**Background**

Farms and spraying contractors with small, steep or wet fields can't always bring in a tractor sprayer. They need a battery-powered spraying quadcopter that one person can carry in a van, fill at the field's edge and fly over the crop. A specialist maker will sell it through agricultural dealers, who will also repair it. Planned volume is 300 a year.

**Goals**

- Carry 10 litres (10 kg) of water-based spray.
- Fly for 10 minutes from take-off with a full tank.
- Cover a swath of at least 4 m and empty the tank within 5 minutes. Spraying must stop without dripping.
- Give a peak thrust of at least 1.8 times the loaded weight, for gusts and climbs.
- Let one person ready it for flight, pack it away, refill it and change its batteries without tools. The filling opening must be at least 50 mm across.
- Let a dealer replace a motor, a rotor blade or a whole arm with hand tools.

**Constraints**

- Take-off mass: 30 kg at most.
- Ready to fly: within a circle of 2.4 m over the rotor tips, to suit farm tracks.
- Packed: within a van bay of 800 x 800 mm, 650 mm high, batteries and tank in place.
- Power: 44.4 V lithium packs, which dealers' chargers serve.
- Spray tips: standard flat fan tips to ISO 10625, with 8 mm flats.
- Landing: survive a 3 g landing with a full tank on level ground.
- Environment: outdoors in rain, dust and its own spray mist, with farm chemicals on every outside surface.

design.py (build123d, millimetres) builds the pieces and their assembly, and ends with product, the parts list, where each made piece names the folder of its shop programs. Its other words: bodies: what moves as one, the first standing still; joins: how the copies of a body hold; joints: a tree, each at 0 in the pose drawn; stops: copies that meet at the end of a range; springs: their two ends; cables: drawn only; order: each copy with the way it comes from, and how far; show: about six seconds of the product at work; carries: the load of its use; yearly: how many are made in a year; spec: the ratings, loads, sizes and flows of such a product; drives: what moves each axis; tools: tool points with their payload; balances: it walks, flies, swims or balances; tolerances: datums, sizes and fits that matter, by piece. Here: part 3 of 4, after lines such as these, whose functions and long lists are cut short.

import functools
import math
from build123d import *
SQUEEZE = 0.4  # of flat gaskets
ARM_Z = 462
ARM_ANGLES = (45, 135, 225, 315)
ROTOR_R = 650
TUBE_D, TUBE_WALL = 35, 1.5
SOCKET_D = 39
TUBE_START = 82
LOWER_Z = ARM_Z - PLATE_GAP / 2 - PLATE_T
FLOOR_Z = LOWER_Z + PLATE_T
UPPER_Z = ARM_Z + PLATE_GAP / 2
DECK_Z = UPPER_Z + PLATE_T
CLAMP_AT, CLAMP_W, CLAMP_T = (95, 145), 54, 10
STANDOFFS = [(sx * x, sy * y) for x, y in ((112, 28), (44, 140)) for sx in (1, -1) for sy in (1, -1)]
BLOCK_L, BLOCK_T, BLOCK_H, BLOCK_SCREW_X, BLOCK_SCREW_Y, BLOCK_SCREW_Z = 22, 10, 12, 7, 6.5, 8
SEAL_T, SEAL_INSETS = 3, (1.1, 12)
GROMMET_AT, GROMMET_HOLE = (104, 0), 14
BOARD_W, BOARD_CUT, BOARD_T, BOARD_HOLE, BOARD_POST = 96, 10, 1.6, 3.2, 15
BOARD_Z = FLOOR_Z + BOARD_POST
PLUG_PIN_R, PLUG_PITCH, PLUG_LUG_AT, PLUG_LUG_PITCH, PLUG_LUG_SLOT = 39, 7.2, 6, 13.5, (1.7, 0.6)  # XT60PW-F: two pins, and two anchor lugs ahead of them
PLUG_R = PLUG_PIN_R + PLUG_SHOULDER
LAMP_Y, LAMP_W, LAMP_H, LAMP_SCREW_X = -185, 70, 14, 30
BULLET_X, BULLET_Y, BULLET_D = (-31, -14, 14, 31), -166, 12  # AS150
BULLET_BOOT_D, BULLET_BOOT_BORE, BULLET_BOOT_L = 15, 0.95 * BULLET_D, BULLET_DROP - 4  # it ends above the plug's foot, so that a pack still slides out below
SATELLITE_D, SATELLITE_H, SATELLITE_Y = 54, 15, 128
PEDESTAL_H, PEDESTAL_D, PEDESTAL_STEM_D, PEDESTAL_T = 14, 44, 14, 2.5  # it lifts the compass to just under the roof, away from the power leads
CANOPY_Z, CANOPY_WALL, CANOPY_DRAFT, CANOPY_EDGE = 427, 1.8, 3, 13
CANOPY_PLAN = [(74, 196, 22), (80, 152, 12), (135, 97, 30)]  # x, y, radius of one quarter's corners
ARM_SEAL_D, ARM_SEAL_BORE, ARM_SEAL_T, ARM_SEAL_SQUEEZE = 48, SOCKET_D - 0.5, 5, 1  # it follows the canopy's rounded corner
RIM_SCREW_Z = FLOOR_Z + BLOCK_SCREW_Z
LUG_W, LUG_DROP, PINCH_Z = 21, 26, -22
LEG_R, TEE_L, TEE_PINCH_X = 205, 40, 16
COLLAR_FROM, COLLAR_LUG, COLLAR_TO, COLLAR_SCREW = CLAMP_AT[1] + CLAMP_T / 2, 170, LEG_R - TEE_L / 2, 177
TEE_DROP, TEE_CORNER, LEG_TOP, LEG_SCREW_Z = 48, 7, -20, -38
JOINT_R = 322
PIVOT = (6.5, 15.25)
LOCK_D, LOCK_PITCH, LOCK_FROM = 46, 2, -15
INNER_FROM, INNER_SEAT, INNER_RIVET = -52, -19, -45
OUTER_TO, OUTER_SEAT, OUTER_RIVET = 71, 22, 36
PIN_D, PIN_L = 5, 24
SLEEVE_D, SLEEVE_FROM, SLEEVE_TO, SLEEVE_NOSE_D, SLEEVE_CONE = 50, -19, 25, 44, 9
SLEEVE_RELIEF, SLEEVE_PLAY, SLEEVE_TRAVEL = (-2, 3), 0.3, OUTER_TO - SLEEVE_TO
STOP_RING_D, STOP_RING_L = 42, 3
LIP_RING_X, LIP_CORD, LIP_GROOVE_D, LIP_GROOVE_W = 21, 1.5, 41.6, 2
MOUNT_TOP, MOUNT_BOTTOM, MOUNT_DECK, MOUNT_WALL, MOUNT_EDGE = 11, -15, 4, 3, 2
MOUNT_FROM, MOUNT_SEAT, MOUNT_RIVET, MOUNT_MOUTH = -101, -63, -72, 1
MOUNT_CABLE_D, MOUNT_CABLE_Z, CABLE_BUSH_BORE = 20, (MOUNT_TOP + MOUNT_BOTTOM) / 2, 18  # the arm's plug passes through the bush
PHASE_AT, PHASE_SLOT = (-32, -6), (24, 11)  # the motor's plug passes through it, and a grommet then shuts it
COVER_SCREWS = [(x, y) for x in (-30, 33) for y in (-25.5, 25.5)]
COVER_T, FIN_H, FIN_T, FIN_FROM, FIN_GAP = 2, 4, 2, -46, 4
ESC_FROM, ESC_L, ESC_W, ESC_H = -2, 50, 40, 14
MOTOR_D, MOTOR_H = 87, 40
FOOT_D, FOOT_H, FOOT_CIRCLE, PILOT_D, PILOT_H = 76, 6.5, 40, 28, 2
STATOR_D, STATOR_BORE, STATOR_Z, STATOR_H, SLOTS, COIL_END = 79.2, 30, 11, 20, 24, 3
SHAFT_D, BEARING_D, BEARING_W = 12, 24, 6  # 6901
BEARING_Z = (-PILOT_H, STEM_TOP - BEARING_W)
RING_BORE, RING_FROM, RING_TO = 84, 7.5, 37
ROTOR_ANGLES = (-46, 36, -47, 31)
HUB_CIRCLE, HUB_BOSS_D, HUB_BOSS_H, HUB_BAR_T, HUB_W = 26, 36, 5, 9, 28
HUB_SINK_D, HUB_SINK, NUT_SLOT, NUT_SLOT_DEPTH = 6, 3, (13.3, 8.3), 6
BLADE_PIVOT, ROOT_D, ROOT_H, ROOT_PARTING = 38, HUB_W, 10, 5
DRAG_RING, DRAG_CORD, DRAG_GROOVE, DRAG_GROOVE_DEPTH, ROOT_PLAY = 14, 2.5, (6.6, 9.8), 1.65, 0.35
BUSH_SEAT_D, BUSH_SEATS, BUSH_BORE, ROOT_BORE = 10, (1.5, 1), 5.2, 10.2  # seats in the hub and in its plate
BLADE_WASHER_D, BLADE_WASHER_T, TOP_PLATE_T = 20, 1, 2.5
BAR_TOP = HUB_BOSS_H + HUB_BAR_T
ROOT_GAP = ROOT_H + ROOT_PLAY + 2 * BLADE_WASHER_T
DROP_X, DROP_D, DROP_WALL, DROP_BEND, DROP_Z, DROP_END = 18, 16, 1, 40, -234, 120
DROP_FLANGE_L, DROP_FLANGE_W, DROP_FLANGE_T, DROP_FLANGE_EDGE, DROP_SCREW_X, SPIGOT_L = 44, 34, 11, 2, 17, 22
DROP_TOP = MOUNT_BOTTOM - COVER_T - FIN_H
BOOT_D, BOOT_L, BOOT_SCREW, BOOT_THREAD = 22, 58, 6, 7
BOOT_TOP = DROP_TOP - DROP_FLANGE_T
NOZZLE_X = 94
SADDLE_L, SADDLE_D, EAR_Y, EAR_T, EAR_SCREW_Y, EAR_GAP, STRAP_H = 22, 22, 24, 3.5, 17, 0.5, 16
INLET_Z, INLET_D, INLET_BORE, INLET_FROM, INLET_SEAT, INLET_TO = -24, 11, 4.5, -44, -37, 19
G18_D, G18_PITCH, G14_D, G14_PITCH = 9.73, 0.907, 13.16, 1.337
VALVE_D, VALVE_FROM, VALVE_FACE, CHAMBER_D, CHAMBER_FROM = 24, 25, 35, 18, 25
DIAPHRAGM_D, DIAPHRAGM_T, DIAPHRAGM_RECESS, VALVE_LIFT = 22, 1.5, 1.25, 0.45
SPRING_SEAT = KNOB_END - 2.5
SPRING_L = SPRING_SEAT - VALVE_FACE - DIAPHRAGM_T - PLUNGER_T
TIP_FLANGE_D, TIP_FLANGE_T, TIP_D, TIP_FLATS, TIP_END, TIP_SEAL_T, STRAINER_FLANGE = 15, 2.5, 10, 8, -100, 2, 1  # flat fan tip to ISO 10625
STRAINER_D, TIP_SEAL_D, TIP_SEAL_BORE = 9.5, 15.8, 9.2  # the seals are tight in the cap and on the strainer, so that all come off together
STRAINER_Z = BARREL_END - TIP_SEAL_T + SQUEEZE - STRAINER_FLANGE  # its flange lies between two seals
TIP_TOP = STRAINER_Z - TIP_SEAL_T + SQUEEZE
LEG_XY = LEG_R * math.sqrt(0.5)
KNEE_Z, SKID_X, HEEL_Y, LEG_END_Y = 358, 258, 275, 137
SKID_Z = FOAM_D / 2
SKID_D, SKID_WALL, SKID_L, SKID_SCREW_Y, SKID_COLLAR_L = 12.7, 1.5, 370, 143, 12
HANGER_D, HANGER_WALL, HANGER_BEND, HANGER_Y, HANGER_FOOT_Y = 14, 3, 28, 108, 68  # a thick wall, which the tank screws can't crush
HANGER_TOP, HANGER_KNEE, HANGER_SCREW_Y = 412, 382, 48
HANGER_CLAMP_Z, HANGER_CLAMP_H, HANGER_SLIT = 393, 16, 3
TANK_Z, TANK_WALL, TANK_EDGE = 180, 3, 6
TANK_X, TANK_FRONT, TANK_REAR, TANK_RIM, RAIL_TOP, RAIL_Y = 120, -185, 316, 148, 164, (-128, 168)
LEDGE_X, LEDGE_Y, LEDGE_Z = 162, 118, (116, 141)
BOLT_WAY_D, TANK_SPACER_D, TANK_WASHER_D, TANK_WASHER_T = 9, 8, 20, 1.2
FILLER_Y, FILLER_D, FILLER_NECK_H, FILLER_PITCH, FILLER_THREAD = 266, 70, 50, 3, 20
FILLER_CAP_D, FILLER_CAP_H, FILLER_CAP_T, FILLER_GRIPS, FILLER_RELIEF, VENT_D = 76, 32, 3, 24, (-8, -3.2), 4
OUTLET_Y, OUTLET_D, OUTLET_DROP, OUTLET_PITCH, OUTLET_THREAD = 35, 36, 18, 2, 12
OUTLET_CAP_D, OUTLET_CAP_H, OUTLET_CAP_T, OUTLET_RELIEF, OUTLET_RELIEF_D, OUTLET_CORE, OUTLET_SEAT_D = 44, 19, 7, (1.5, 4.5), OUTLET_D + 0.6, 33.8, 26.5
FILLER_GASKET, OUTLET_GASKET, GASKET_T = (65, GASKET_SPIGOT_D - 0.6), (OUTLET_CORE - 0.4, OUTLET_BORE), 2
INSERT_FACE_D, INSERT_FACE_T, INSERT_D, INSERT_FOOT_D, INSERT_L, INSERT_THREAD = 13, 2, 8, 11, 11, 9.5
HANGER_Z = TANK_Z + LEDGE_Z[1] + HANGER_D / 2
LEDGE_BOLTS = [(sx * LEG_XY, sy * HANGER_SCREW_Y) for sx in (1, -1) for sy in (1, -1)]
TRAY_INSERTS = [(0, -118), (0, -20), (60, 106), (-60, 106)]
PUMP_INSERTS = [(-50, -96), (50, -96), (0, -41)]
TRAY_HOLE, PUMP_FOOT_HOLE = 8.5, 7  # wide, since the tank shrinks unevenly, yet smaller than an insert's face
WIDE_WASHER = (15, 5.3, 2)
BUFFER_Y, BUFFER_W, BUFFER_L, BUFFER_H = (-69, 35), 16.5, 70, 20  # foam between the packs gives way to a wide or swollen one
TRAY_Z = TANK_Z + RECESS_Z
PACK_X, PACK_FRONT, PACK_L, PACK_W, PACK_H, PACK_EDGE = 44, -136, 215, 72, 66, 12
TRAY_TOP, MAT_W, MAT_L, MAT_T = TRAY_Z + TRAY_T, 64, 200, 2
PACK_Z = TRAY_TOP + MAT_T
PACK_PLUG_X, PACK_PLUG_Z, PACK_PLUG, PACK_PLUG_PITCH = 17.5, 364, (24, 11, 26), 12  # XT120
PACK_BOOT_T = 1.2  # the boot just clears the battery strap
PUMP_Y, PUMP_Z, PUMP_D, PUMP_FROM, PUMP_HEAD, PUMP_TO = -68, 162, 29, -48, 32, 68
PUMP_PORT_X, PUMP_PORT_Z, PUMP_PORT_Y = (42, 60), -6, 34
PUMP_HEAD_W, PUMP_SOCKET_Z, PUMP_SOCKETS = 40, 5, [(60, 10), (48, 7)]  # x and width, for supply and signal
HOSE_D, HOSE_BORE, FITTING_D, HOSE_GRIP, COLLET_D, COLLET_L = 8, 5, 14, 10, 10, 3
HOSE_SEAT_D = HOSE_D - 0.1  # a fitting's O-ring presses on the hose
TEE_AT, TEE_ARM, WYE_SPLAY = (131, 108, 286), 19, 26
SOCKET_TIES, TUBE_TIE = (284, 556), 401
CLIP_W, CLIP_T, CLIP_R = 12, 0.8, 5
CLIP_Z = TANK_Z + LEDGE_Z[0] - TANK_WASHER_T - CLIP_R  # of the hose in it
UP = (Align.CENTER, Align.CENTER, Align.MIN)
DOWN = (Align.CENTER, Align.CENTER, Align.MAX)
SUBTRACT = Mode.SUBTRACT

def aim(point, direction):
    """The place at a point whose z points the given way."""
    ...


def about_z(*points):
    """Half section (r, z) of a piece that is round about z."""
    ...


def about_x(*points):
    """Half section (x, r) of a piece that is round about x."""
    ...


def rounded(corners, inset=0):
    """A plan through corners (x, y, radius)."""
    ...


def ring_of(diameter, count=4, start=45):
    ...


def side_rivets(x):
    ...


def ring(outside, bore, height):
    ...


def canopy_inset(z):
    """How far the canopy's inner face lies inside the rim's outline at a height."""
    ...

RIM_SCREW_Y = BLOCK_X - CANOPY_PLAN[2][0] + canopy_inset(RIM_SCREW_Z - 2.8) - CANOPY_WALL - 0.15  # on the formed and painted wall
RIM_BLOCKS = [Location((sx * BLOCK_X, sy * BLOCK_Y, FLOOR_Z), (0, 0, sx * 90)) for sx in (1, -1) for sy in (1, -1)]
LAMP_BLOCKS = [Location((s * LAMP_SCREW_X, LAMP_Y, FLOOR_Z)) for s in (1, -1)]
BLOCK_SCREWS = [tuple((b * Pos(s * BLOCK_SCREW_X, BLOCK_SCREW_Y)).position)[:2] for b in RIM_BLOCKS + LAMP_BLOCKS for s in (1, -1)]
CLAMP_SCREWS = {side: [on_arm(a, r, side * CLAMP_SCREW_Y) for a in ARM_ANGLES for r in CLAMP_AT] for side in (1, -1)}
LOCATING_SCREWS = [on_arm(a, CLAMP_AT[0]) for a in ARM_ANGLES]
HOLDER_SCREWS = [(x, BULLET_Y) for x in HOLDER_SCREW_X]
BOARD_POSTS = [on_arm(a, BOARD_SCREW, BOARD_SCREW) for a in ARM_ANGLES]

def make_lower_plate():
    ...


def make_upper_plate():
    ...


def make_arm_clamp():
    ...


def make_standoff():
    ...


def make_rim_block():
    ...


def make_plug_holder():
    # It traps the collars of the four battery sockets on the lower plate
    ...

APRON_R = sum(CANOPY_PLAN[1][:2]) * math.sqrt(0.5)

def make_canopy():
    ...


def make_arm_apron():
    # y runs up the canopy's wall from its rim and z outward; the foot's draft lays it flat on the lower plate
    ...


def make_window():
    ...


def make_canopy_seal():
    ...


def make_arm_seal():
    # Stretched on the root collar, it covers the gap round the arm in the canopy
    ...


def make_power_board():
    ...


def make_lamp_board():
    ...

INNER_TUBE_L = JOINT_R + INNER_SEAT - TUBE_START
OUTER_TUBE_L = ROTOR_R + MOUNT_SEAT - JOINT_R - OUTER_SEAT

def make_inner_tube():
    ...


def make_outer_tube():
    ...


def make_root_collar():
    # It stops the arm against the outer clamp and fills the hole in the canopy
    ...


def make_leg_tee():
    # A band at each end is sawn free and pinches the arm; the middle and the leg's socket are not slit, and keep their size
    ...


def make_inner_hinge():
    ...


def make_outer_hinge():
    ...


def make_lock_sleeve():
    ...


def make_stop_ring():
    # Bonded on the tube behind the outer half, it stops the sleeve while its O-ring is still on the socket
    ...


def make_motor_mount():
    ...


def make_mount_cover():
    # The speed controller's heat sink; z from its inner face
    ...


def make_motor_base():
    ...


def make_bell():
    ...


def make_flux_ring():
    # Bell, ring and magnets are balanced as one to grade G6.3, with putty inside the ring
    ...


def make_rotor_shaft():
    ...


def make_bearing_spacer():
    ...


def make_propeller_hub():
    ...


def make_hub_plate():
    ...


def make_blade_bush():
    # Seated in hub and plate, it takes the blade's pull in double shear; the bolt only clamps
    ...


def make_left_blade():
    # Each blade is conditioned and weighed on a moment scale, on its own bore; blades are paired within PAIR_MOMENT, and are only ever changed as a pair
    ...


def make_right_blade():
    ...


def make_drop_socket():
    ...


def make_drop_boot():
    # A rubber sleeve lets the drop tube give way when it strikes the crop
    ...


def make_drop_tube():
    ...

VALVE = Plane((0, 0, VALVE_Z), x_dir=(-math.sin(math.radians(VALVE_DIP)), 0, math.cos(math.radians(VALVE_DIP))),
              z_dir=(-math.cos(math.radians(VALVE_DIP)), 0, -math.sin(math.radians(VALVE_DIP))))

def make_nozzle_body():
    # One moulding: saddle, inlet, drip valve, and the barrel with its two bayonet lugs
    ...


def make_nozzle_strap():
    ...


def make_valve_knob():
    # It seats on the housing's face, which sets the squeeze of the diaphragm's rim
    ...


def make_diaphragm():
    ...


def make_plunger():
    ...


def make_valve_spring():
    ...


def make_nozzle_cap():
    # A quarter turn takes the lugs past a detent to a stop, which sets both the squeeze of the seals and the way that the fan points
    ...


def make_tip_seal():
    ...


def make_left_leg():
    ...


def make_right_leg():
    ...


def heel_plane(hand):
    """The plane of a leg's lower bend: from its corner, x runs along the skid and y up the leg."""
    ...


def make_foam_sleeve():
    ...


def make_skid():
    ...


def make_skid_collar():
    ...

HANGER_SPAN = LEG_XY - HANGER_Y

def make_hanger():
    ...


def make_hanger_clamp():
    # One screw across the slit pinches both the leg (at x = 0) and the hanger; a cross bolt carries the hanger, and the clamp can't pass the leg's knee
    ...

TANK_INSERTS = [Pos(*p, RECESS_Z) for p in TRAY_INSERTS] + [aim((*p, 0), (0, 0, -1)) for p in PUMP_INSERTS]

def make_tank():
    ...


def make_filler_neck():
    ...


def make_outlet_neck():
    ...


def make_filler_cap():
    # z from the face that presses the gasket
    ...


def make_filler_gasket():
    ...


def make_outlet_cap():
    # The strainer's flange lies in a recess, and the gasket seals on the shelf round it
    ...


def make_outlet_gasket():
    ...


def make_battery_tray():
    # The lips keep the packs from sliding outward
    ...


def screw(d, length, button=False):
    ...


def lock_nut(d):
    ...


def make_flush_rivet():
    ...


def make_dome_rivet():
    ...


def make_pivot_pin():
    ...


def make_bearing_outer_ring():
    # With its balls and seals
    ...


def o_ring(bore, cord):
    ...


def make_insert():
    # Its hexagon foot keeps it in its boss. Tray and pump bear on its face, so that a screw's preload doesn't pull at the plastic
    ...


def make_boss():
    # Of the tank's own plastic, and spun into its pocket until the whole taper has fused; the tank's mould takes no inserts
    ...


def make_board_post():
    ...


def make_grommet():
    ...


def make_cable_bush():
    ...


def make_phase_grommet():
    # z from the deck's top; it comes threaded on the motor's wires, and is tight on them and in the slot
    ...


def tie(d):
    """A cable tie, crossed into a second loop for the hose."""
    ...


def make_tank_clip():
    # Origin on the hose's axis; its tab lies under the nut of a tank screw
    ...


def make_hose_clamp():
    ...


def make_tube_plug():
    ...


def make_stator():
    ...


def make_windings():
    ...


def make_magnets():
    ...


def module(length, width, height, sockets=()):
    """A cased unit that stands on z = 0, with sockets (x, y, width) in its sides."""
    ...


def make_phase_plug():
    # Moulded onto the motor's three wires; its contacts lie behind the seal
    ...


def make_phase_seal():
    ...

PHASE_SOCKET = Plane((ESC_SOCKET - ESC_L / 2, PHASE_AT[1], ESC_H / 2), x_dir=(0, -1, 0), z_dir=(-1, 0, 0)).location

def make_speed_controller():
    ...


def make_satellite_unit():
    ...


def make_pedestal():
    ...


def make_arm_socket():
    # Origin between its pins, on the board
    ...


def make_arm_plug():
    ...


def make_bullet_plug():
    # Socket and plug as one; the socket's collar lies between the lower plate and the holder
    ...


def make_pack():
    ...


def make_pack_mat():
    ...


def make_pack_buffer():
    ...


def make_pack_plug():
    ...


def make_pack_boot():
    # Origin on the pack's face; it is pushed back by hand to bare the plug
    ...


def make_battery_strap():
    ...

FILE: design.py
PUMP_FOOT = TANK_Z - PUMP_Z
PUMP_FOOT_T = 2


def make_pump():
    # Origin on the motor's axis, under the middle of the tank
    with BuildPart() as pump:
        revolve(about_x((PUMP_FROM, 0), (PUMP_FROM, 9), (PUMP_FROM + 6, PUMP_D / 2), (12, PUMP_D / 2), (12, PUMP_D / 2 + 1), (20, PUMP_D / 2 + 1), (20, PUMP_D / 2), (PUMP_HEAD, PUMP_D / 2), (PUMP_HEAD, 0)), Axis.X)
        with BuildSketch(Plane.YZ.offset(PUMP_HEAD)):
            with Locations((0, -2)):
                RectangleRounded(PUMP_HEAD_W, 36, 8)
        extrude(amount=PUMP_TO - PUMP_HEAD)
        with Locations(aim((PUMP_TO, 0, -2), (1, 0, 0))):
            Cylinder(8, 4, align=UP)
        with BuildSketch(Plane.XY.offset(PUMP_FOOT)):
            add(rounded([(-59, -37, 7), (59, -37, 7), (59, 12, 5), (8, 36, 8), (-8, 36, 8), (-59, 12, 5)]))
            with Locations(*[(x, y - PUMP_Y) for x, y in PUMP_INSERTS]):
                Circle(PUMP_FOOT_HOLE / 2, mode=SUBTRACT)
        extrude(amount=-PUMP_FOOT_T)
        with Locations((0, 0, PUMP_FOOT - PUMP_FOOT_T)):
            Box(60, 12, 4, align=DOWN)
        for x, wide in PUMP_SOCKETS:
            with Locations((x, PUMP_HEAD_W / 2, PUMP_SOCKET_Z)):
                Box(wide, 8, 5.4, mode=SUBTRACT)
        with Locations(*[aim((x, PUMP_PORT_Y, PUMP_PORT_Z), (0, 1, 0)) for x in PUMP_PORT_X]):
            Cylinder(FITTING_D / 2, PUMP_PORT_Y - 16, align=DOWN)
            Hole(HOSE_SEAT_D / 2, HOSE_GRIP)
            Hole(HOSE_BORE / 2, HOSE_GRIP + 8)
        revolve(about_x((PUMP_FROM, 0), (PUMP_FROM, 3.01), (-34, 3.01), (-34, 8), (8, 8), (8, 3.01), (40, 3.01), (40, 10), (54, 10), (54, 0)), Axis.X, mode=SUBTRACT)
    return pump.part


def make_pump_rotor():
    with BuildPart() as rotor:
        revolve(about_x((PUMP_FROM + 1, 0), (PUMP_FROM + 1, 3), (-33, 3), (-33, 7.5), (7, 7.5), (7, 3), (53.9, 3), (53.9, 0)), Axis.X)
        with Locations(aim((47, 0, -1.2), (1, 0, 0))):  # the eccentric that works the diaphragm
            Cylinder(8, 6)
    return rotor.part


def fitting(ports, bulk=()):
    """A push-in fitting: ports (start, direction, length) meet in one passage; bulk are further cylinders with their diameter."""
    with BuildPart() as body:
        for start, way, length, d in [(*p, FITTING_D) for p in ports] + list(bulk):
            with Locations(aim(start, way)):
                Cylinder(d / 2, length, align=UP)
        for start, way, length in ports:
            with Locations(aim(start, way)):
                Cylinder(HOSE_BORE / 2, length, align=UP, mode=SUBTRACT)
                with Locations((0, 0, length)):
                    Cylinder(HOSE_SEAT_D / 2, HOSE_GRIP, align=DOWN, mode=SUBTRACT)
                    Cylinder(COLLET_D / 2, COLLET_L, align=DOWN, mode=SUBTRACT)
    return body.part


def make_collet():
    with BuildPart() as collet:
        Cylinder(FITTING_D / 2 - 0.5, 2.5, align=UP)
        Cylinder(COLLET_D / 2, COLLET_L, align=DOWN)
        Hole(HOSE_D / 2 + 0.1)
    return collet.part


TEE_PORTS = [((0, 0, 0), way, TEE_ARM) for way in ((0, 1, 0), (0, -1, 0), (0, 0, -1))]
WYE_PORTS = [((0, 0, 0), (0, 0, -1), 16)] + [((0, 0, 0), Vector(0, 0, 1).rotate(Axis.Y, s * WYE_SPLAY), 23) for s in (1, -1)]
METER_PORTS = [((0, 0, 0), (1, 0, 0), 38), ((0, 0, 0), (0, -1, 0), 22)]
ELBOW_PORTS = [((0, 0, -15), (1, 0, 0), 21)]


def make_hose_tee():
    return fitting(TEE_PORTS)


def make_hose_wye():
    return fitting(WYE_PORTS, [((0, 0, -4), (0, 0, 1), 8, FITTING_D + 1)])


def make_flow_meter():
    return fitting(METER_PORTS, [((-10, 0, 0), (1, 0, 0), 28, 21)])


def make_outlet_elbow():
    with BuildPart() as elbow:
        add(fitting(ELBOW_PORTS, [((0, 0, 0), (0, 0, -1), 22.5, FITTING_D + 1), ((0, 0, 0), (0, 0, 1), 6.5, G14_D)]))
        with BuildSketch():
            RegularPolygon(17 / 2, 6, major_radius=False)
        extrude(amount=-5)
        with Locations((0, 0, -17)):
            Cylinder(3, 30, align=UP, mode=SUBTRACT)
    return elbow.part


INLET_FITTING_L = 18


def make_inlet_fitting():
    with BuildPart() as piece:
        add(fitting([((0, 0, 0), (0, 0, 1), INLET_FITTING_L)]))
        with BuildSketch():
            RegularPolygon(FITTING_D / 2 + 0.5, 6, major_radius=False)
        extrude(amount=INLET_SEAT - INLET_FROM)
        Cylinder(G18_D / 2, INLET_SEAT - INLET_FROM, align=UP, mode=SUBTRACT)
    return piece.part


def strainer(flange, d, height):
    """A mesh thimble on a flange."""
    with BuildPart() as piece:
        Cylinder(flange / 2, STRAINER_FLANGE, align=UP)
        Cylinder(d / 2, height, align=UP)
        Cylinder(d / 2 - 0.8, height - 1, align=UP, mode=SUBTRACT)
        with Locations((0, 0, height / 2 + 1)):
            with PolarLocations(0, 3):
                Box(d + 1, d / 4, height - 6, mode=SUBTRACT)
    return piece.part


def make_spray_tip():
    end = TIP_END - TIP_TOP
    with BuildPart() as tip:
        revolve(about_z((3, 0), (TIP_FLANGE_D / 2, 0), (TIP_FLANGE_D / 2, -TIP_FLANGE_T), (TIP_D / 2, -TIP_FLANGE_T), (TIP_D / 2, end + 2), (TIP_D / 2 - 1.5, end),
                        (0.5, end), (0.5, end + 2), (3, end + 4)), Axis.Z)
        with Locations(*[(s * (TIP_FLATS + TIP_D) / 2, 0, -TIP_FLANGE_T) for s in (1, -1)]):
            Box(TIP_D, TIP_D, -end, align=DOWN, mode=SUBTRACT)
        with BuildSketch(Plane.XZ):  # the notch that spreads the fan
            Polygon((-0.7, end), (0.7, end), (0, end + 1.6), align=None)
        extrude(amount=TIP_D, both=True, mode=SUBTRACT)
    return tip.part


def make_vent_valve():
    r = VENT_D / 2
    with BuildPart() as valve:
        revolve(about_z((0.5, FILLER_CAP_T + 1.5), (5, FILLER_CAP_T + 0.8), (5, FILLER_CAP_T), (r, FILLER_CAP_T), (r, 0), (r + 0.6, 0), (r - 0.8, -4), (0.5, -4)), Axis.Z)
    return valve.part

# ======== Places

def chain(*lists):
    """Every place of the first list, followed by every place of the next."""
    return [a * b for a in lists[0] for b in chain(*lists[1:])] if lists else [Location()]


def down(x, y, z):
    """A screw that goes in from below."""
    return aim((x, y, z), (0, 0, -1))


ARMS = [Location((0, 0, ARM_Z), (0, 0, a)) for a in ARM_ANGLES]
JOINTS = [arm * Pos(JOINT_R, 0, 0) for arm in ARMS]
MOUNTS = [arm * Pos(ROTOR_R, 0, 0) for arm in ARMS]
CONTROLLERS = [mount * Pos(ESC_FROM + ESC_L / 2, 0, MOUNT_BOTTOM) for mount in MOUNTS]
MOTORS = [mount * Pos(0, 0, MOUNT_TOP) for mount in MOUNTS]
ROTORS = [motor * Rot(0, 0, turn - a) for motor, turn, a in zip(MOTORS, ROTOR_ANGLES, ARM_ANGLES)]
HUBS = [rotor * Pos(0, 0, MOTOR_H) for rotor in ROTORS]
PIVOTS = [Rot(0, 0, a) * Pos(BLADE_PIVOT, 0, BAR_TOP) for a in (0, 180)]
BLADE_SEAT = [Pos(0, 0, BLADE_WASHER_T)]
NOZZLES = [mount * Pos(NOZZLE_X, 0, DROP_Z) for mount in MOUNTS]
VALVES = [nozzle * VALVE.location for nozzle in NOZZLES]
TEES = [arm * Pos(LEG_R, 0, 0) for arm in ARMS]
SIDES = [Rot(0, 0, 0), Rot(0, 0, 180)]
HANGER_CLAMPS = chain(SIDES, [Location((LEG_XY, s * LEG_XY, HANGER_CLAMP_Z), (0, 0, -s * 90)) for s in (1, -1)])
HANGER_PINS = chain(HANGER_CLAMPS, [Pos(HANGER_SPAN, 0, HANGER_CLAMP_H / 2)])
SKID_COLLARS = chain(SIDES, [Location((SKID_X, s * SKID_SCREW_Y, SKID_Z), (s * 90, 0, 0)) for s in (1, -1)])
TANK = Pos(0, 0, TANK_Z)
BOARD = Location((0, 0, BOARD_Z), (0, 0, ARM_ANGLES[0]))
LAMP = Location((0, LAMP_Y, RIM_SCREW_Z), (90, 0, 0))
APRON = Plane((APRON_R, 0, CANOPY_Z - ARM_Z), x_dir=(0, 1, 0), z_dir=Vector(1, 0, 0).rotate(Axis.Y, -CANOPY_DRAFT)).location
ARM_SEAL = APRON * Pos(0, (ARM_Z - CANOPY_Z) / math.cos(math.radians(CANOPY_DRAFT)), -ARM_SEAL_SQUEEZE)
WINDOW = Location((0, canopy_inset(RIM_SCREW_Z) - CANOPY_PLAN[0][1], RIM_SCREW_Z), (90 - CANOPY_DRAFT, 0, 0))
FILLER = TANK * Pos(0, FILLER_Y, TANK_RIM + FILLER_NECK_H + GASKET_T - SQUEEZE)
LEDGE_UNDERSIDES = [TANK * down(*p, LEDGE_Z[0]) for p in LEDGE_BOLTS]
OUTLET = TANK * Pos(0, OUTLET_Y, SQUEEZE - OUTLET_DROP - GASKET_T - STRAINER_FLANGE)
ELBOW = OUTLET * Pos(0, 0, -OUTLET_CAP_T) * Rot(0, 0, -30)
PUMP = Pos(0, PUMP_Y, PUMP_Z)
METER = Location((100, 50, 168), (0, 45, 0))
WYE = Location((50, 0, 108), (0, -22, 0))
HOSE_TEES = [Pos(s * TEE_AT[0], *TEE_AT[1:]) for s in (1, -1)]
INLETS = [nozzle * aim((INLET_SEAT, 0, INLET_Z), (-1, 0, 0)) for nozzle in NOZZLES]
CONTROLLER_AT, RECEIVER_AT, POWER_MODULE_AT = (0, 0, DECK_Z), (0, -128, DECK_Z), (0, 118, FLOOR_Z)
PLUG_Z = BOARD_Z + BOARD_T - ARM_Z


def mouths(ports):
    return [aim(Vector(start) + Vector(way) * length, way) for start, way, length in ports]


def hose(start, end, *between):
    """A hose from the bottom of one socket to that of another; their mouths look along z."""
    (deep, clear, way), (far_deep, far_clear, far_way) = ([(mouth * Pos(0, 0, z)).position for z in (-HOSE_GRIP, 4)] + [Plane(mouth).z_dir] for mouth in (start, end))
    with BuildPart() as piece:
        with BuildLine() as path:
            Line(deep, clear)
            Spline(clear, *between, far_clear, tangents=(way, -far_way), tangent_scalars=(1.2, 1.2))
            Line(far_clear, far_deep)
        with BuildSketch(Plane(deep, z_dir=way)):
            Circle(HOSE_D / 2)
            Circle(HOSE_BORE / 2, mode=SUBTRACT)
        sweep(path=path.wire())
    return piece.part


PUMP_MOUTHS = [PUMP * aim((x, PUMP_PORT_Y, PUMP_PORT_Z), (0, 1, 0)) for x in PUMP_PORT_X]
METER_MOUTHS, WYE_MOUTHS = chain([METER], mouths(METER_PORTS)), chain([WYE], mouths(WYE_PORTS))
TEE_MOUTHS = [chain([tee], mouths(TEE_PORTS)) for tee in HOSE_TEES]


def make_suction_hose():
    return hose(ELBOW * mouths(ELBOW_PORTS)[0], PUMP_MOUTHS[0])


def make_pump_hose():
    return hose(PUMP_MOUTHS[1], METER_MOUTHS[1])


def make_meter_hose():
    return hose(METER_MOUTHS[0], WYE_MOUTHS[0], (132, 46, 104), (96, 14, 74))


def make_near_branch_hose():
    return hose(WYE_MOUTHS[1], TEE_MOUTHS[0][2], (72, 32, 166), (112, 88, 218))


def make_far_branch_hose():
    return hose(WYE_MOUTHS[2], TEE_MOUTHS[1][2], (-6, -10, 136), (-72, -22, 137), (-108, 14, 172), (-122, 86, 226))


if __name__ == "__main__":
    m3x8, m3x16, m3x25, m4x8, m5x10 = screw(3, 8, True), screw(3, 16), screw(3, 25), screw(4, 8, True), screw(5, 10, True)
    m4x10, m4x20, m4x40, nut, m5_nut, collet, bullet = screw(4, 10), screw(4, 20), screw(4, 40), lock_nut(3), lock_nut(5), make_collet(), make_bullet_plug()

    def copies(piece, *lists):
        return [place * piece for place in chain(*lists)]

    assembly = Compound(children=[
        Pos(0, 0, LOWER_Z) * make_lower_plate(),  # Lower plate-1
        Pos(0, 0, UPPER_Z) * make_upper_plate(),  # Upper plate-1
        *copies(make_arm_clamp(), ARMS, [Pos(r, 0, 0) for r in CLAMP_AT]),  # Arm clamp
        *copies(make_standoff(), [Pos(*p, FLOOR_Z) for p in STANDOFFS]),  # Standoff
        *copies(make_rim_block(), RIM_BLOCKS + LAMP_BLOCKS),  # Rim block
        *copies(m4x8, [down(*p, LOWER_Z) for p in CLAMP_SCREWS[-1]]),  # Lower clamp screw, thread lock
        *copies(m4x40, [down(*p, LOWER_Z) for p in CLAMP_SCREWS[1]]),  # Arm pinch screw, thread lock
        *copies(m4x8, [Pos(*p, DECK_Z) for p in CLAMP_SCREWS[1] + CLAMP_SCREWS[-1]]),  # Upper clamp screw, thread lock
        *copies(m4x10, [Pos(*p, DECK_Z) for p in LOCATING_SCREWS]),  # Arm locating screw, thread lock
        *copies(m3x8, [down(*p, LOWER_Z) for p in STANDOFFS + BLOCK_SCREWS + BOARD_POSTS + HOLDER_SCREWS]),  # Lower plate screw, thread lock
        *copies(m3x8, [Pos(*p, DECK_Z) for p in STANDOFFS]),  # Upper plate screw, thread lock
        Pos(0, 0, CANOPY_Z) * make_canopy(),  # Canopy-1
        *copies(make_arm_apron(), ARMS, [APRON]),  # Arm apron
        WINDOW * make_window(),  # Window-1
        Pos(0, 0, LOWER_Z - SEAL_T) * make_canopy_seal(),  # Canopy seal-1
        *copies(m3x8, RIM_BLOCKS, [aim((0, RIM_SCREW_Y, BLOCK_SCREW_Z), (0, -1, 0))]),  # Canopy screw, nylon patch
        Pos(*GROMMET_AT, LOWER_Z) * make_grommet(),  # Grommet-1
        *copies(make_board_post(), [Pos(*p, FLOOR_Z) for p in BOARD_POSTS]),  # Board post
        BOARD * make_power_board(),  # Power board-1
        *copies(make_arm_socket(), ARMS, [Pos(PLUG_PIN_R, 0, PLUG_Z)]),  # Arm socket
        *copies(make_arm_plug(), ARMS, [Pos(PLUG_R, 0, PLUG_Z)]),  # Arm plug
        LAMP * make_lamp_board(),  # Lamp board-1
        *copies(m3x8, [Pos(*p, BOARD_Z + BOARD_T) for p in BOARD_POSTS] + [LAMP * Pos(s * LAMP_SCREW_X, 0, BOARD_T) for s in (1, -1)]),  # Board screw, thread lock
        *copies(bullet, [Pos(x, BULLET_Y, LOWER_Z) for x in BULLET_X[::2]]),  # Red battery plug
        *copies(bullet, [Pos(x, BULLET_Y, LOWER_Z) for x in BULLET_X[1::2]]),  # Black battery plug
        Pos(0, BULLET_Y, FLOOR_Z) * make_plug_holder(),  # Plug holder-1
        *copies(ring(BULLET_BOOT_D, BULLET_BOOT_BORE, BULLET_BOOT_L), [down(x, BULLET_Y, LOWER_Z) for x in BULLET_X[::2] + BULLET_X[1::2]]),  # Bullet boot
        Pos(CONTROLLER_AT) * module(73, 48, 17, [(1, 0, 50), (-1, 0, 50), (0, 1, 30), (0, -1, 30)]),  # Flight controller-1
        Pos(RECEIVER_AT) * module(26, 45, 12, [(0, 1, 20)]),  # Receiver-1
        Pos(0, SATELLITE_Y, DECK_Z) * make_pedestal(),  # Compass pedestal-1
        Pos(0, SATELLITE_Y, DECK_Z + PEDESTAL_H) * make_satellite_unit(),  # Satellite compass-1
        Pos(POWER_MODULE_AT) * module(34, 53, 15, [(0, -1, 12), (1, 0, 12)]),  # Power module-1

        *copies(make_inner_tube(), ARMS, [Pos(TUBE_START, 0, 0)]),  # Inner tube
        *copies(make_root_collar(), ARMS, [Pos(COLLAR_FROM, 0, 0)]),  # Root collar
        *copies(make_arm_seal(), ARMS, [ARM_SEAL]),  # Arm seal
        *copies(make_leg_tee(), TEES),  # Leg tee
        *copies(make_flush_rivet(), TEES, side_rivets(0)),  # Tee rivet
        *copies(m3x16, ARMS, [aim((r, -LUG_W / 2, PINCH_Z), (0, -1, 0)) for r in (COLLAR_SCREW, LEG_R - TEE_PINCH_X, LEG_R + TEE_PINCH_X)]),  # Collar pinch screw, thread lock
        *copies(make_inner_hinge(), JOINTS),  # Inner hinge
        *copies(make_pivot_pin(), JOINTS, [Pos(*PIVOT, -PIN_L / 2)]),  # Pivot pin
        *copies(make_outer_hinge(), JOINTS),  # Outer hinge
        *copies(make_lock_sleeve(), JOINTS),  # Lock sleeve
        *copies(o_ring(SOCKET_D, LIP_CORD), JOINTS, [aim((LIP_RING_X, 0, 0), (1, 0, 0))]),  # Sleeve O-ring
        *copies(make_flush_rivet(), JOINTS, side_rivets(INNER_RIVET)),  # Inner rivet
        *copies(make_flush_rivet(), JOINTS, side_rivets(OUTER_RIVET)),  # Outer rivet
        *copies(make_outer_tube(), JOINTS, [Pos(OUTER_SEAT, 0, 0)]),  # Outer tube
        *copies(make_stop_ring(), JOINTS, [aim((OUTER_TO + STOP_RING_L, 0, 0), (-1, 0, 0))]),  # Stop ring
        *copies(make_motor_mount(), MOUNTS),  # Motor mount
        *copies(make_cable_bush(), MOUNTS, [Pos(MOUNT_SEAT, 0, MOUNT_CABLE_Z)]),  # Cable bush
        *copies(make_phase_grommet(), MOUNTS, [Pos(*PHASE_AT, MOUNT_TOP)]),  # Phase grommet
        *copies(make_dome_rivet(), MOUNTS, [aim((MOUNT_RIVET, 0, s * SOCKET_D / 2), (0, 0, s)) for s in (1, -1)]),  # Mount rivet
        *copies(make_mount_cover(), MOUNTS, [Pos(0, 0, MOUNT_BOTTOM)]),  # Mount cover
        *copies(m3x8, MOUNTS, [down(*p, MOUNT_BOTTOM - COVER_T) for p in COVER_SCREWS]),  # Cover screw, thread lock
        *copies(make_speed_controller(), CONTROLLERS),  # Speed controller
        *copies(make_phase_plug(), CONTROLLERS, [PHASE_SOCKET]),  # Phase plug
        *copies(make_phase_seal(), CONTROLLERS, [PHASE_SOCKET]),  # Phase plug seal

        *copies(make_motor_base(), MOTORS),  # Motor base
        *copies(m4x10, MOTORS, [down(*p, -MOUNT_DECK) for p in ring_of(FOOT_CIRCLE)]),  # Motor screw, thread lock
        *copies(make_stator(), MOTORS, [Pos(0, 0, STATOR_Z)]),  # Stator
        *copies(make_windings(), MOTORS, [Pos(0, 0, STATOR_Z)]),  # Stator windings
        *copies(make_bearing_outer_ring(), MOTORS, [Pos(0, 0, z) for z in BEARING_Z]),  # Bearing outer ring
        *copies(ring(15.8, SHAFT_D, BEARING_W), MOTORS, [Pos(0, 0, z) for z in BEARING_Z]),  # Bearing inner ring
        *copies(make_bearing_spacer(), ROTORS, [Pos(0, 0, BEARING_Z[0] + BEARING_W)]),  # Bearing spacer
        *copies(make_rotor_shaft(), ROTORS),  # Rotor shaft
        *copies(make_bell(), ROTORS),  # Rotor bell
        *copies(make_flux_ring(), ROTORS, [Pos(0, 0, RING_FROM)]),  # Rotor flux ring
        *copies(make_magnets(), ROTORS, [Pos(0, 0, STATOR_Z)]),  # Rotor magnets
        *copies(ring(*WIDE_WASHER), ROTORS, [down(0, 0, BEARING_Z[0])]),  # End washer
        *copies(m5x10, ROTORS, [down(0, 0, BEARING_Z[0] - WIDE_WASHER[2])]),  # End screw, thread lock

        *copies(make_propeller_hub(), HUBS),  # Propeller hub
        *copies(m3x16, HUBS, [Pos(*p, BAR_TOP - HUB_SINK) for p in ring_of(HUB_CIRCLE)]),  # Hub screw, thread lock
        *copies(make_blade_bush(), HUBS, PIVOTS, [Pos(0, 0, -BUSH_SEATS[0])]),  # Blade bush
        *copies(ring(BLADE_WASHER_D, ROOT_BORE, BLADE_WASHER_T), HUBS, PIVOTS, [Pos(0, 0, 0), Pos(0, 0, ROOT_GAP - BLADE_WASHER_T)]),  # Blade washer
        *copies(o_ring(DRAG_RING, DRAG_CORD), HUBS, PIVOTS, BLADE_SEAT, [Pos(0, 0, ROOT_H + (ROOT_PLAY - DRAG_GROOVE_DEPTH) / 2)]),  # Blade O-ring
        *copies(make_left_blade(), HUBS[::2], PIVOTS, BLADE_SEAT),  # Propeller blade CCW
        *copies(make_right_blade(), HUBS[1::2], PIVOTS, BLADE_SEAT),  # Propeller blade CW
        *copies(make_hub_plate(), HUBS, [Pos(0, 0, BAR_TOP + ROOT_GAP)]),  # Hub plate
        *copies(screw(5, 25), HUBS, PIVOTS, [Pos(0, 0, ROOT_GAP + TOP_PLATE_T)]),  # Blade bolt, thread lock
        *copies(m5_nut, HUBS, PIVOTS, [Pos(0, 0, NUT_SLOT_DEPTH - HUB_BAR_T) * Rot(180, 0, 0)]),  # Blade nut
        *copies(m3x8, HUBS, [Pos(0, 0, BAR_TOP + ROOT_GAP + TOP_PLATE_T)]),  # Hub plate screw, thread lock

        *copies(make_drop_socket(), MOUNTS, [Pos(DROP_X, 0, DROP_TOP)]),  # Drop socket
        *copies(m3x16, MOUNTS, [down(DROP_X + s * DROP_SCREW_X, 0, BOOT_TOP) for s in (1, -1)]),  # Socket screw, thread lock
        *copies(make_drop_boot(), MOUNTS, [Pos(DROP_X, 0, BOOT_TOP)]),  # Drop boot
        *copies(m3x8, MOUNTS, [aim((DROP_X, BOOT_D / 2, BOOT_TOP - BOOT_SCREW), (0, 1, 0))]),  # Boot screw, thread lock
        *copies(make_hose_clamp(), MOUNTS, [Pos(DROP_X, 0, BOOT_TOP - BOOT_L + 1)]),  # Boot clamp
        *copies(make_drop_tube(), MOUNTS),  # Drop tube
        *copies(make_tube_plug(), MOUNTS, [aim((DROP_END, 0, DROP_Z), (1, 0, 0))]),  # Tube plug
        *copies(make_nozzle_body(), NOZZLES),  # Nozzle body
        *copies(make_nozzle_strap(), NOZZLES),  # Nozzle strap
        *copies(screw(3, 12), NOZZLES, [Pos(0, s * EAR_SCREW_Y, EAR_GAP / 2 + EAR_T) for s in (1, -1)]),  # Strap screw
        *copies(nut, NOZZLES, [down(0, s * EAR_SCREW_Y, -EAR_GAP / 2 - EAR_T) for s in (1, -1)]),  # Strap nut
        *copies(make_diaphragm(), VALVES, [Pos(0, 0, VALVE_FACE)]),  # Valve diaphragm
        *copies(make_plunger(), VALVES, [Pos(0, 0, VALVE_FACE + DIAPHRAGM_T)]),  # Valve plunger
        *copies(make_valve_spring(), VALVES, [Pos(0, 0, SPRING_SEAT - SPRING_L)]),  # Valve spring
        *copies(make_valve_knob(), VALVES),  # Valve knob
        *copies(strainer(TIP_FLANGE_D, STRAINER_D, 26), NOZZLES, [Pos(0, 0, STRAINER_Z)]),  # Tip strainer
        *copies(make_tip_seal(), NOZZLES, [Pos(0, 0, z - SQUEEZE / 2) for z in (STRAINER_Z + STRAINER_FLANGE, TIP_TOP)]),  # Tip seal
        *copies(make_spray_tip(), NOZZLES, [Pos(0, 0, TIP_TOP)]),  # Spray tip
        *copies(make_nozzle_cap(), NOZZLES),  # Nozzle cap
        *copies(make_inlet_fitting(), INLETS),  # Inlet fitting
        *copies(collet, INLETS, [Pos(0, 0, INLET_FITTING_L)]),  # Inlet collet
        *copies(tie(SOCKET_D), ARMS, [Pos(r, 0, 0) for r in SOCKET_TIES]),  # Socket hose tie
        *copies(tie(TUBE_D), ARMS, [Pos(TUBE_TIE, 0, 0)]),  # Tube hose tie

        *copies(make_left_leg(), SIDES),  # Left leg
        *copies(make_right_leg(), SIDES),  # Right leg
        *copies(m3x25, TEES, [aim((0, LUG_W / 2, LEG_SCREW_Z), (0, 1, 0))]),  # Leg screw, thread lock
        *copies(nut, TEES, [aim((0, -LUG_W / 2, LEG_SCREW_Z), (0, -1, 0))]),  # Leg nut
        *copies(make_foam_sleeve(), SIDES, [heel_plane(s).location for s in (1, -1)]),  # Foam sleeve
        *copies(make_skid(), SIDES, [Pos(SKID_X, 0, SKID_Z)]),  # Skid
        *copies(make_skid_collar(), SKID_COLLARS),  # Skid collar
        *copies(m3x25, SKID_COLLARS, [aim((LUG_W / 2, 0, 0), (1, 0, 0))]),  # Skid screw, thread lock
        *copies(nut, SKID_COLLARS, [aim((-LUG_W / 2, 0, 0), (-1, 0, 0))]),  # Skid nut
        *copies(make_hanger(), SIDES, [Pos(LEG_XY, 0, HANGER_Z)]),  # Hanger
        *copies(make_hanger_clamp(), HANGER_CLAMPS),  # Hanger clamp
        *copies(m4x20, HANGER_CLAMPS, [aim((HANGER_SPAN / 2, LUG_W / 2, HANGER_CLAMP_H / 2), (0, 1, 0))]),  # Hanger clamp screw, thread lock
        *copies(m3x25, HANGER_PINS, [aim((0, LUG_W / 2, 0), (0, 1, 0))]),  # Hanger bolt, thread lock
        *copies(nut, HANGER_PINS, [aim((0, -LUG_W / 2, 0), (0, -1, 0))]),  # Hanger nut

        TANK * make_tank(),  # Tank-1
        *copies(make_boss(), [TANK], TANK_INSERTS),  # Tank boss
        *copies(make_insert(), [TANK], TANK_INSERTS),  # Tank insert
        *copies(screw(5, 50), [Pos(*p, HANGER_Z + HANGER_D / 2) for p in LEDGE_BOLTS]),  # Tank screw, thread lock
        *copies(ring(TANK_SPACER_D, 5.3, LEDGE_Z[1] - LEDGE_Z[0]), [TANK], [Pos(*p, LEDGE_Z[0]) for p in LEDGE_BOLTS]),  # Tank spacer
        *copies(ring(TANK_WASHER_D, 5.3, TANK_WASHER_T), LEDGE_UNDERSIDES),  # Tank washer
        *copies(m5_nut, [under * Pos(0, 0, TANK_WASHER_T + CLIP_T * (y < 0)) for under, (_, y) in zip(LEDGE_UNDERSIDES, LEDGE_BOLTS)]),  # Tank nut
        *copies(make_tank_clip(), [Pos(0, -HANGER_SCREW_Y, CLIP_Z)], SIDES, [Pos(TEE_AT[0], 0, 0)]),  # Tank hose clip
        TANK * Pos(0, FILLER_Y, TANK_RIM) * make_filler_neck(),  # Filler neck-1
        TANK * down(0, OUTLET_Y, 0) * make_outlet_neck(),  # Outlet neck-1
        FILLER * make_filler_cap(),  # Filler cap-1
        FILLER * Pos(0, 0, -GASKET_T) * make_filler_gasket(),  # Filler gasket-1
        FILLER * make_vent_valve(),  # Vent valve-1
        OUTLET * make_outlet_cap(),  # Outlet cap-1
        OUTLET * strainer(OUTLET_SEAT_D - 0.5, 20, 26),  # Tank strainer-1
        OUTLET * Pos(0, 0, STRAINER_FLANGE) * make_outlet_gasket(),  # Outlet gasket-1
        ELBOW * make_outlet_elbow(),  # Outlet elbow-1
        *copies(collet, [ELBOW], mouths(ELBOW_PORTS)),  # Elbow collet
        PUMP * make_pump(),  # Pump-1
        PUMP * make_pump_rotor(),  # Pump rotor-1
        *copies(ring(*WIDE_WASHER), [down(*p, TANK_Z - PUMP_FOOT_T) for p in PUMP_INSERTS]),  # Pump washer
        *copies(m5x10, [down(*p, TANK_Z - PUMP_FOOT_T - WIDE_WASHER[2]) for p in PUMP_INSERTS]),  # Pump screw, thread lock
        METER * make_flow_meter(),  # Flow meter-1
        *copies(collet, [METER], mouths(METER_PORTS)),  # Meter collet
        WYE * make_hose_wye(),  # Hose wye-1
        *copies(collet, [WYE], mouths(WYE_PORTS)),  # Wye collet
        *copies(make_hose_tee(), HOSE_TEES),  # Hose tee
        *copies(collet, HOSE_TEES, mouths(TEE_PORTS)),  # Tee collet
        make_suction_hose(),  # Suction hose-1
        make_pump_hose(),  # Pump hose-1
        make_meter_hose(),  # Meter hose-1
        make_near_branch_hose(),  # Near branch hose-1
        make_far_branch_hose(),  # Far branch hose-1
        Pos(0, 0, TRAY_Z) * make_battery_tray(),  # Battery tray-1
        *copies(ring(*WIDE_WASHER), [Pos(*p, TRAY_TOP) for p in TRAY_INSERTS]),  # Tray washer
        *copies(m5x10, [Pos(*p, TRAY_TOP + WIDE_WASHER[2]) for p in TRAY_INSERTS]),  # Tray screw, thread lock
        *copies(make_pack_buffer(), [Pos(0, y, TRAY_TOP) for y in BUFFER_Y]),  # Pack buffer
        *copies(make_pack_mat(), [Pos(s * PACK_X, PACK_FRONT + PACK_L / 2, TRAY_TOP) for s in (1, -1)]),  # Pack mat
        *copies(make_pack(), [Pos(s * PACK_X, PACK_FRONT, PACK_Z) for s in (1, -1)]),  # Battery
        *copies(make_pack_plug(), [Pos(s * PACK_PLUG_X, PACK_FRONT - PACK_BOOT_T, PACK_PLUG_Z) for s in (1, -1)]),  # Pack plug
        *copies(make_pack_boot(), [Pos(s * PACK_PLUG_X, PACK_FRONT, PACK_PLUG_Z) for s in (1, -1)]),  # Pack boot
        *copies(make_battery_strap(), [Pos(s * PACK_X, PACK_FRONT, PACK_Z) for s in (1, -1)]),  # Battery strap
    ])


# ======== The product

FOUR = (1, 2, 3, 4)


def of(k, *names):
    """The copies that belong to arm k: a name, or a name and how many each arm has."""
    pairs = [n if isinstance(n, tuple) else (n, 1) for n in names]
    return [f"{name}-{(k - 1) * count + i + 1}" for name, count in pairs for i in range(count)]


def every(name, count):
    return [f"{name}-{i + 1}" for i in range(count)]


def at(place, *point):
    return [round(v, 3) for v in (place * Pos(*point)).position]


def toward(place, *way):
    return [round(a - b, 4) for a, b in zip((place * Pos(*way)).position, place.position)]


def locked(name):
    return name + ", thread lock"


def blade_of(k, side):
    return f"Propeller blade {'CCW' if k % 2 else 'CW'}-{(k - 1) // 2 * 2 + side}"


def thread(male, d, pitch, start, end):
    return {"male": male, "d": d, "pitch": pitch, "from": list(start), "to": list(end)}


def made(folder, material, finish, **more):
    return {"folder": folder, "material": material, "finish": finish, **more}


def unit(name, material, finish, grams, **more):
    return {"bought": name, "material": material, "finish": finish, "grams": grams, **more}


def standard(size, finish="stainless steel"):
    return {"bought": size, "material": "stainless steel 304", "finish": finish}


AL, AL_TUBE = "aluminium 6061-T6", "aluminium 6063-T6"
ANODISED, CARBON, BLACK, WHITE = "#202226 anodised aluminium", "#2c2e32 paint", "#1d1e21 plastic", "#e8e8ec plastic"
STATOR_UNIT = "wound outrunner stator 80 x 20, 24 slots, 100 KV, 44 V, 80 A, sensorless"
BOSS_UNIT = "spin-weld boss for polyethylene tanks, taper 18 x 14, with its moulded-in blind stainless insert M5"
PHASE_PLUG_UNIT = "overmoulded three-pole motor plug with its seal, keyed, IP67, 60 A"
PUMP_UNIT = "diaphragm pump with brushless motor and driver, PWM input, 48 V 40 W, 3.5 l/min, 4.5 bar"
NOZZLE_UNIT = "clamp-on nozzle holder for 16 mm tube, G1/8 inlet, with diaphragm drip valve opening at 0.5 bar, 10 bar"

FITTINGS = {"Inlet": "push-in fitting, female G1/8 with sealing ring, 8 mm tube", "Elbow": "swivel elbow for liquids, male G1/4 with O-ring, push-in 8 mm", "Tee": "push-in tee, 8 mm tube",
            "Wye": "push-in Y, 8 mm tube", "Meter": "turbine flow meter 0.3 to 6 l/min, 5 V, pulse output, push-in 8 mm"}

HOSES = {"Suction hose": (4, "Outlet elbow-1", "Pump-1"), "Pump hose": (4, "Pump-1", "Flow meter-1"), "Meter hose": (7, "Flow meter-1", "Hose wye-1"),  # grams and ends
         "Near branch hose": (8, "Hose wye-1", "Hose tee-1"), "Far branch hose": (12, "Hose wye-1", "Hose tee-2")}

pieces = {
    "Lower plate": made("lower_plate", AL, CARBON),
    "Upper plate": made("upper_plate", AL, CARBON),
    "Arm clamp": made("arm_clamp", AL, ANODISED),
    "Standoff": made("standoff", AL, "#b3261e anodised aluminium"),
    "Rim block": made("rim_block", AL, ANODISED),
    "Canopy": made("canopy", "ABS", "#dc140c paint"),
    "Arm apron": made("arm_apron", "ASA", "#dc140c plastic"),
    "Window": made("window", "acrylic", "clear"),
    "Canopy seal": made("canopy_seal", "foam", "black foam"),
    "Power board": made("power_board", "FR4", "green"),
    "Lamp board": made("lamp_board", "FR4", "white"),
    "Plug holder": made("plug_holder", AL, ANODISED),
    "Arm seal": made("arm_seal", "foam", "black foam"),
    "Root collar": made("root_collar", AL, ANODISED),
    "Leg tee": made("leg_tee", AL, ANODISED),
    "Inner hinge": made("inner_hinge", "aluminium 7075-T6", ANODISED, threads=[thread(True, LOCK_D, LOCK_PITCH, (LOCK_FROM, 0, 0), (-1.5, 0, 0))]),
    "Outer hinge": made("outer_hinge", AL, ANODISED),
    "Lock sleeve": made("lock_sleeve", AL, ANODISED, threads=[thread(False, LOCK_D, LOCK_PITCH, (SLEEVE_FROM, 0, 0), (SLEEVE_RELIEF[0], 0, 0))]),
    "Stop ring": made("stop_ring", AL, ANODISED),
    "Motor mount": made("motor_mount", AL, ANODISED),
    "Mount cover": made("mount_cover", AL, ANODISED),
    "Motor base": made("motor_base", AL, ANODISED),
    "Rotor bell": made("rotor_bell", AL, ANODISED),
    "Rotor flux ring": made("flux_ring", "mild steel S235", "#202226 paint"),
    "Rotor shaft": made("rotor_shaft", "stainless steel 420", "stainless steel"),
    "Bearing spacer": made("bearing_spacer", "stainless steel 303", "stainless steel"),
    "Propeller hub": made("propeller_hub", AL, ANODISED),
    "Hub plate": made("hub_plate", AL, ANODISED),
    "Blade bush": made("blade_bush", "stainless steel 303", "stainless steel"),
    "Propeller blade CCW": made("blade_ccw", "PA6-GF30", "#30333a plastic"),
    "Propeller blade CW": made("blade_cw", "PA6-GF30", "#30333a plastic"),
    "Drop socket": made("drop_socket", AL, ANODISED),
    "Drop boot": made("drop_boot", "rubber EPDM", "black rubber"),
    "Drop tube": made("drop_tube", AL_TUBE, ANODISED),
    "Left leg": made("left_leg", AL, ANODISED),
    "Right leg": made("right_leg", AL, ANODISED),
    "Skid": made("skid", AL_TUBE, ANODISED),
    "Skid collar": made("skid_collar", AL, ANODISED),
    "Hanger": made("hanger", AL, ANODISED),
    "Hanger clamp": made("hanger_clamp", AL, ANODISED),
    "Tank": made("tank", "HDPE", WHITE),
    "Filler neck": made("filler_neck", "HDPE", WHITE, threads=[thread(True, FILLER_D, FILLER_PITCH, (0, 0, FILLER_NECK_H - FILLER_THREAD), (0, 0, FILLER_NECK_H))]),
    "Outlet neck": made("outlet_neck", "HDPE", WHITE, threads=[thread(True, OUTLET_D, OUTLET_PITCH, (0, 0, OUTLET_DROP - OUTLET_THREAD), (0, 0, OUTLET_DROP))]),
    "Filler cap": made("filler_cap", "PP", "#1462c0 plastic", threads=[thread(False, FILLER_D, FILLER_PITCH, (0, 0, -FILLER_THREAD), (0, 0, FILLER_RELIEF[0]))]),
    "Filler gasket": made("filler_gasket", "rubber EPDM", "black rubber"),
    "Outlet cap": made("outlet_cap", "acetal (POM)", BLACK, threads=[
        thread(False, OUTLET_D, OUTLET_PITCH, (0, 0, OUTLET_RELIEF[1]), (0, 0, OUTLET_CAP_H - OUTLET_CAP_T)), thread(False, G14_D, G14_PITCH, (0, 0, -OUTLET_CAP_T), (0, 0, 0))]),
    "Outlet gasket": made("outlet_gasket", "rubber EPDM", "black rubber"),
    "Battery tray": made("battery_tray", "aluminium 5052-H32", ANODISED),

    **{locked(n): standard("ISO7380 M3x8") for n in ("Lower plate screw", "Upper plate screw", "Board screw", "Cover screw", "Boot screw")},
    **{locked(n): standard("ISO4762 M3x16") for n in ("Collar pinch screw", "Socket screw")},
    **{locked(n): standard("ISO7380 M4x8") for n in ("Lower clamp screw", "Upper clamp screw")},
    **{locked(n): standard("ISO7380 M5x10") for n in ("End screw", "Pump screw", "Tray screw")},
    **{locked(n): standard("ISO4762 M3x25") for n in ("Leg screw", "Skid screw", "Hanger bolt")},
    **{n: standard("ISO10511 M3") for n in ("Leg nut", "Skid nut", "Strap nut", "Hanger nut")},
    **{n: standard("ISO7040 M5") for n in ("Blade nut", "Tank nut")},
    **{locked(n): standard("ISO4762 M4x10") for n in ("Motor screw", "Arm locating screw")},
    "Canopy screw, nylon patch": standard("ISO7380 M3x8"),
    "Strap screw": standard("ISO4762 M3x12"),
    locked("Arm pinch screw"): standard("ISO4762 M4x40"),
    locked("Hanger clamp screw"): standard("ISO4762 M4x20"),
    **{locked(n): standard(size, "blackened steel") for n, size in (("Blade bolt", "ISO4762 M5x25"), ("Hub screw", "ISO4762 M3x16"), ("Hub plate screw", "ISO7380 M3x8"))},
    locked("Tank screw"): standard("ISO4762 M5x50"),
    "Tank washer": unit("penny washer M5, 20 x 1.2, stainless", "stainless steel 304", "stainless steel", 2.8),
    "Tank spacer": unit("spacer tube 8 x 5.3 x 25, stainless", "stainless steel 304", "stainless steel", 5.6),
    "Inner tube": unit(f"roll-wrapped carbon fibre tube 35 x 32, twill, ends ground to 35 h9, {INNER_TUBE_L} long, drilled", "carbon fibre laminate", CARBON, 54),
    "Outer tube": unit(f"roll-wrapped carbon fibre tube 35 x 32, twill, ends ground to 35 h9, {OUTER_TUBE_L} long, drilled", "carbon fibre laminate", CARBON, 59),
    "Pivot pin": unit("hardened dowel pin 5 m6 x 24, martensitic stainless, ISO 8734", "stainless steel 420", "stainless steel", 3.6),
    "Sleeve O-ring": {"bought": "ORING 39x1.5", "material": "rubber NBR"},
    "Blade O-ring": {"bought": "ORING 14x2.5", "material": "rubber EPDM"},
    "Bearing outer ring": {"bought": "BEARING 6901"},
    "Bearing inner ring": {"bought": "BEARING 6901"},
    **{n: unit("large washer 5.3 x 15 x 2, DIN 7349", "stainless steel 304", "stainless steel", 2.4) for n in ("End washer", "Tray washer", "Pump washer")},
    "Blade washer": unit("PTFE washer 10.2 x 20 x 1, thickness within 0.03", "PTFE", "#26282c plastic", 0.5),
    **{n: unit("closed-end blind rivet 3.2 x 8, countersunk, stainless", "stainless steel 304", "stainless steel", 0.8, set=True) for n in ("Inner rivet", "Outer rivet")},
    "Tee rivet": unit("closed-end blind rivet 3.2 x 8, countersunk, stainless, black", "stainless steel 304", "blackened steel", 0.8, set=True),
    "Mount rivet": unit("closed-end blind rivet 3.2 x 9.5, dome, stainless, black", "stainless steel 304", "blackened steel", 0.9, set=True),
    "Tank boss": unit(BOSS_UNIT, "HDPE", WHITE, 2.3),
    "Tank insert": unit(BOSS_UNIT, "stainless steel 304", "stainless steel", 4.6, threads=[thread(False, 5, 0.8, (0, 0, 0), (0, 0, -INSERT_THREAD))]),
    "Board post": unit("hexagon standoff M3 x 15, female-female, 5.5 across flats, aluminium", "aluminium 6061", "aluminium", 0.8, threads=[thread(False, 3, 0.5, (0, 0, 0), (0, 0, BOARD_POST))]),
    "Pack mat": unit("self-adhesive non-slip mat 200 x 64 x 2", "foam", "black foam", 4),
    "Pack buffer": unit("self-adhesive foam strip 20 x 16.5, 70 long", "foam", "black foam", 3),
    "Grommet": unit("blind rubber grommet for a 14 mm hole, 2 mm panel, pierced for its cables", "rubber EPDM", "black rubber", 1),
    "Cable bush": unit("rubber sleeve grommet for a 20 mm hole, bore 18", "rubber EPDM", "black rubber", 1.3),
    "Phase grommet": unit("oval rubber grommet for a 24 x 11 slot, 4 mm panel, with three ways for 3 mm wires", "rubber EPDM", "black rubber", 2),
    "Boot clamp": unit("worm-drive hose clip 20 to 24, 6 wide", "stainless steel 304", "stainless steel", 5),
    "Tube plug": unit("rubber end plug for tube 16 x 1", "rubber EPDM", "black rubber", 2),
    "Foam sleeve": unit("foam grip tube 30 x 15.5, 175 long", "foam", "#34353a foam", 14),
    **{n: unit("double-loop cable tie 5 x 250, nylon", "pa66", BLACK, 1.4) for n in ("Socket hose tie", "Tube hose tie")},
    "Tank hose clip": unit("P-clip for 8 mm tube, 12 wide, M5, stainless, black", "stainless steel 304", "blackened steel", 3.5),
    "Battery strap": unit("hook-and-loop strap 25 x 2 x 650, webbing", "fabric", "#1c2562 fabric", 16),
    "Stator": unit(STATOR_UNIT, "electrical steel M270-35A", "#59636b paint", 235),
    "Stator windings": unit(STATOR_UNIT, "copper", "copper", 125),
    "Rotor magnets": unit("set of 28 arc magnets N42SH, 20 x 8 x 2, on a spacing comb", "neodymium", "nickel", 64),
    "Speed controller": unit("brushless speed controller, potted with its supply and throttle leads, sealed motor socket, IP67, 6 to 14 cells, 52 V 80 A, sensorless", "potted electronics", BLACK, 70),
    "Phase plug": unit(PHASE_PLUG_UNIT, "PA6", BLACK, 7),
    "Phase plug seal": unit(PHASE_PLUG_UNIT, "silicone", "#d9823a rubber", 0.2),
    "Flight controller": unit("agricultural flight controller with inertial unit and barometer, 5 V 5 W; ports for 8 motors, pump PWM, flow meter pulses, two lamp lines, receiver and CAN",
                              "aluminium", "#2a2c30 paint", 87),
    "Receiver": unit("radio receiver 2.4 GHz, 5 V", "ABS", BLACK, 20),
    "Satellite compass": unit("GNSS receiver with compass, CAN, 5 V", "ABS", BLACK, 45),
    "Compass pedestal": unit("self-adhesive pedestal for a GNSS receiver, 44 x 14 high", "ABS", BLACK, 11),
    "Power module": unit("power module 11 to 60 V in, 5 V 3 A out, with voltage sensing", "aluminium", "#2a2c30 paint", 45),
    "Arm socket": unit("XT60PW-F right-angle board socket with anchor lugs, keyed, 60 A", "PA6", "#e5b019 plastic", 4),
    "Arm plug": unit("XT60H-M plug with its hood, keyed, 60 A", "PA6", "#e5b019 plastic", 4),
    "Red battery plug": unit("AS150 anti-spark bullet socket with its plug, female at the pack, 150 A", "PA6", "#d5201c plastic", 16),
    "Black battery plug": unit("XT150 bullet socket with its plug, male at the pack, 150 A", "PA6", BLACK, 14),
    "Battery": unit("lithium polymer battery 44.4 V 8 Ah, 25 C, with balance lead, thermistor, protection and a 200 A 58 V fuse in its plus lead", "lithium polymer", "#17181d plastic", 2085),
    "Pack plug": unit("XT120 pack socket with its plug, keyed, 120 A", "PA6", "#e5b019 plastic", 22),
    "Pack boot": unit("rubber boot for an XT120 plug, wall 1.2", "rubber EPDM", "black rubber", 3),
    "Bullet boot": unit(f"rubber sleeve for a 12 mm bullet plug, 15 outside, {BULLET_BOOT_L} long", "rubber EPDM", "black rubber", 3.3),
    "Pump": unit(PUMP_UNIT, "PA6-GF30", "#2b2d30 plastic", 260),
    "Pump rotor": unit(PUMP_UNIT, "steel", "steel", 60),
    "Flow meter": unit(FITTINGS["Meter"], "acetal (POM)", BLACK, 25),
    "Hose wye": unit(FITTINGS["Wye"], "PBT", BLACK, 12),
    "Hose tee": unit(FITTINGS["Tee"], "PBT", BLACK, 12),
    "Outlet elbow": unit(FITTINGS["Elbow"], "PBT", BLACK, 20, threads=[thread(True, G14_D, G14_PITCH, (0, 0, 0), (0, 0, 6.5))]),
    "Inlet fitting": unit(FITTINGS["Inlet"], "brass", "brass", 13, threads=[thread(False, G18_D, G18_PITCH, (0, 0, 0), (0, 0, INLET_SEAT - INLET_FROM))]),
    **{f"{n} collet": unit(name, "acetal (POM)", "#2440b8 plastic", 0.4) for n, name in FITTINGS.items()},
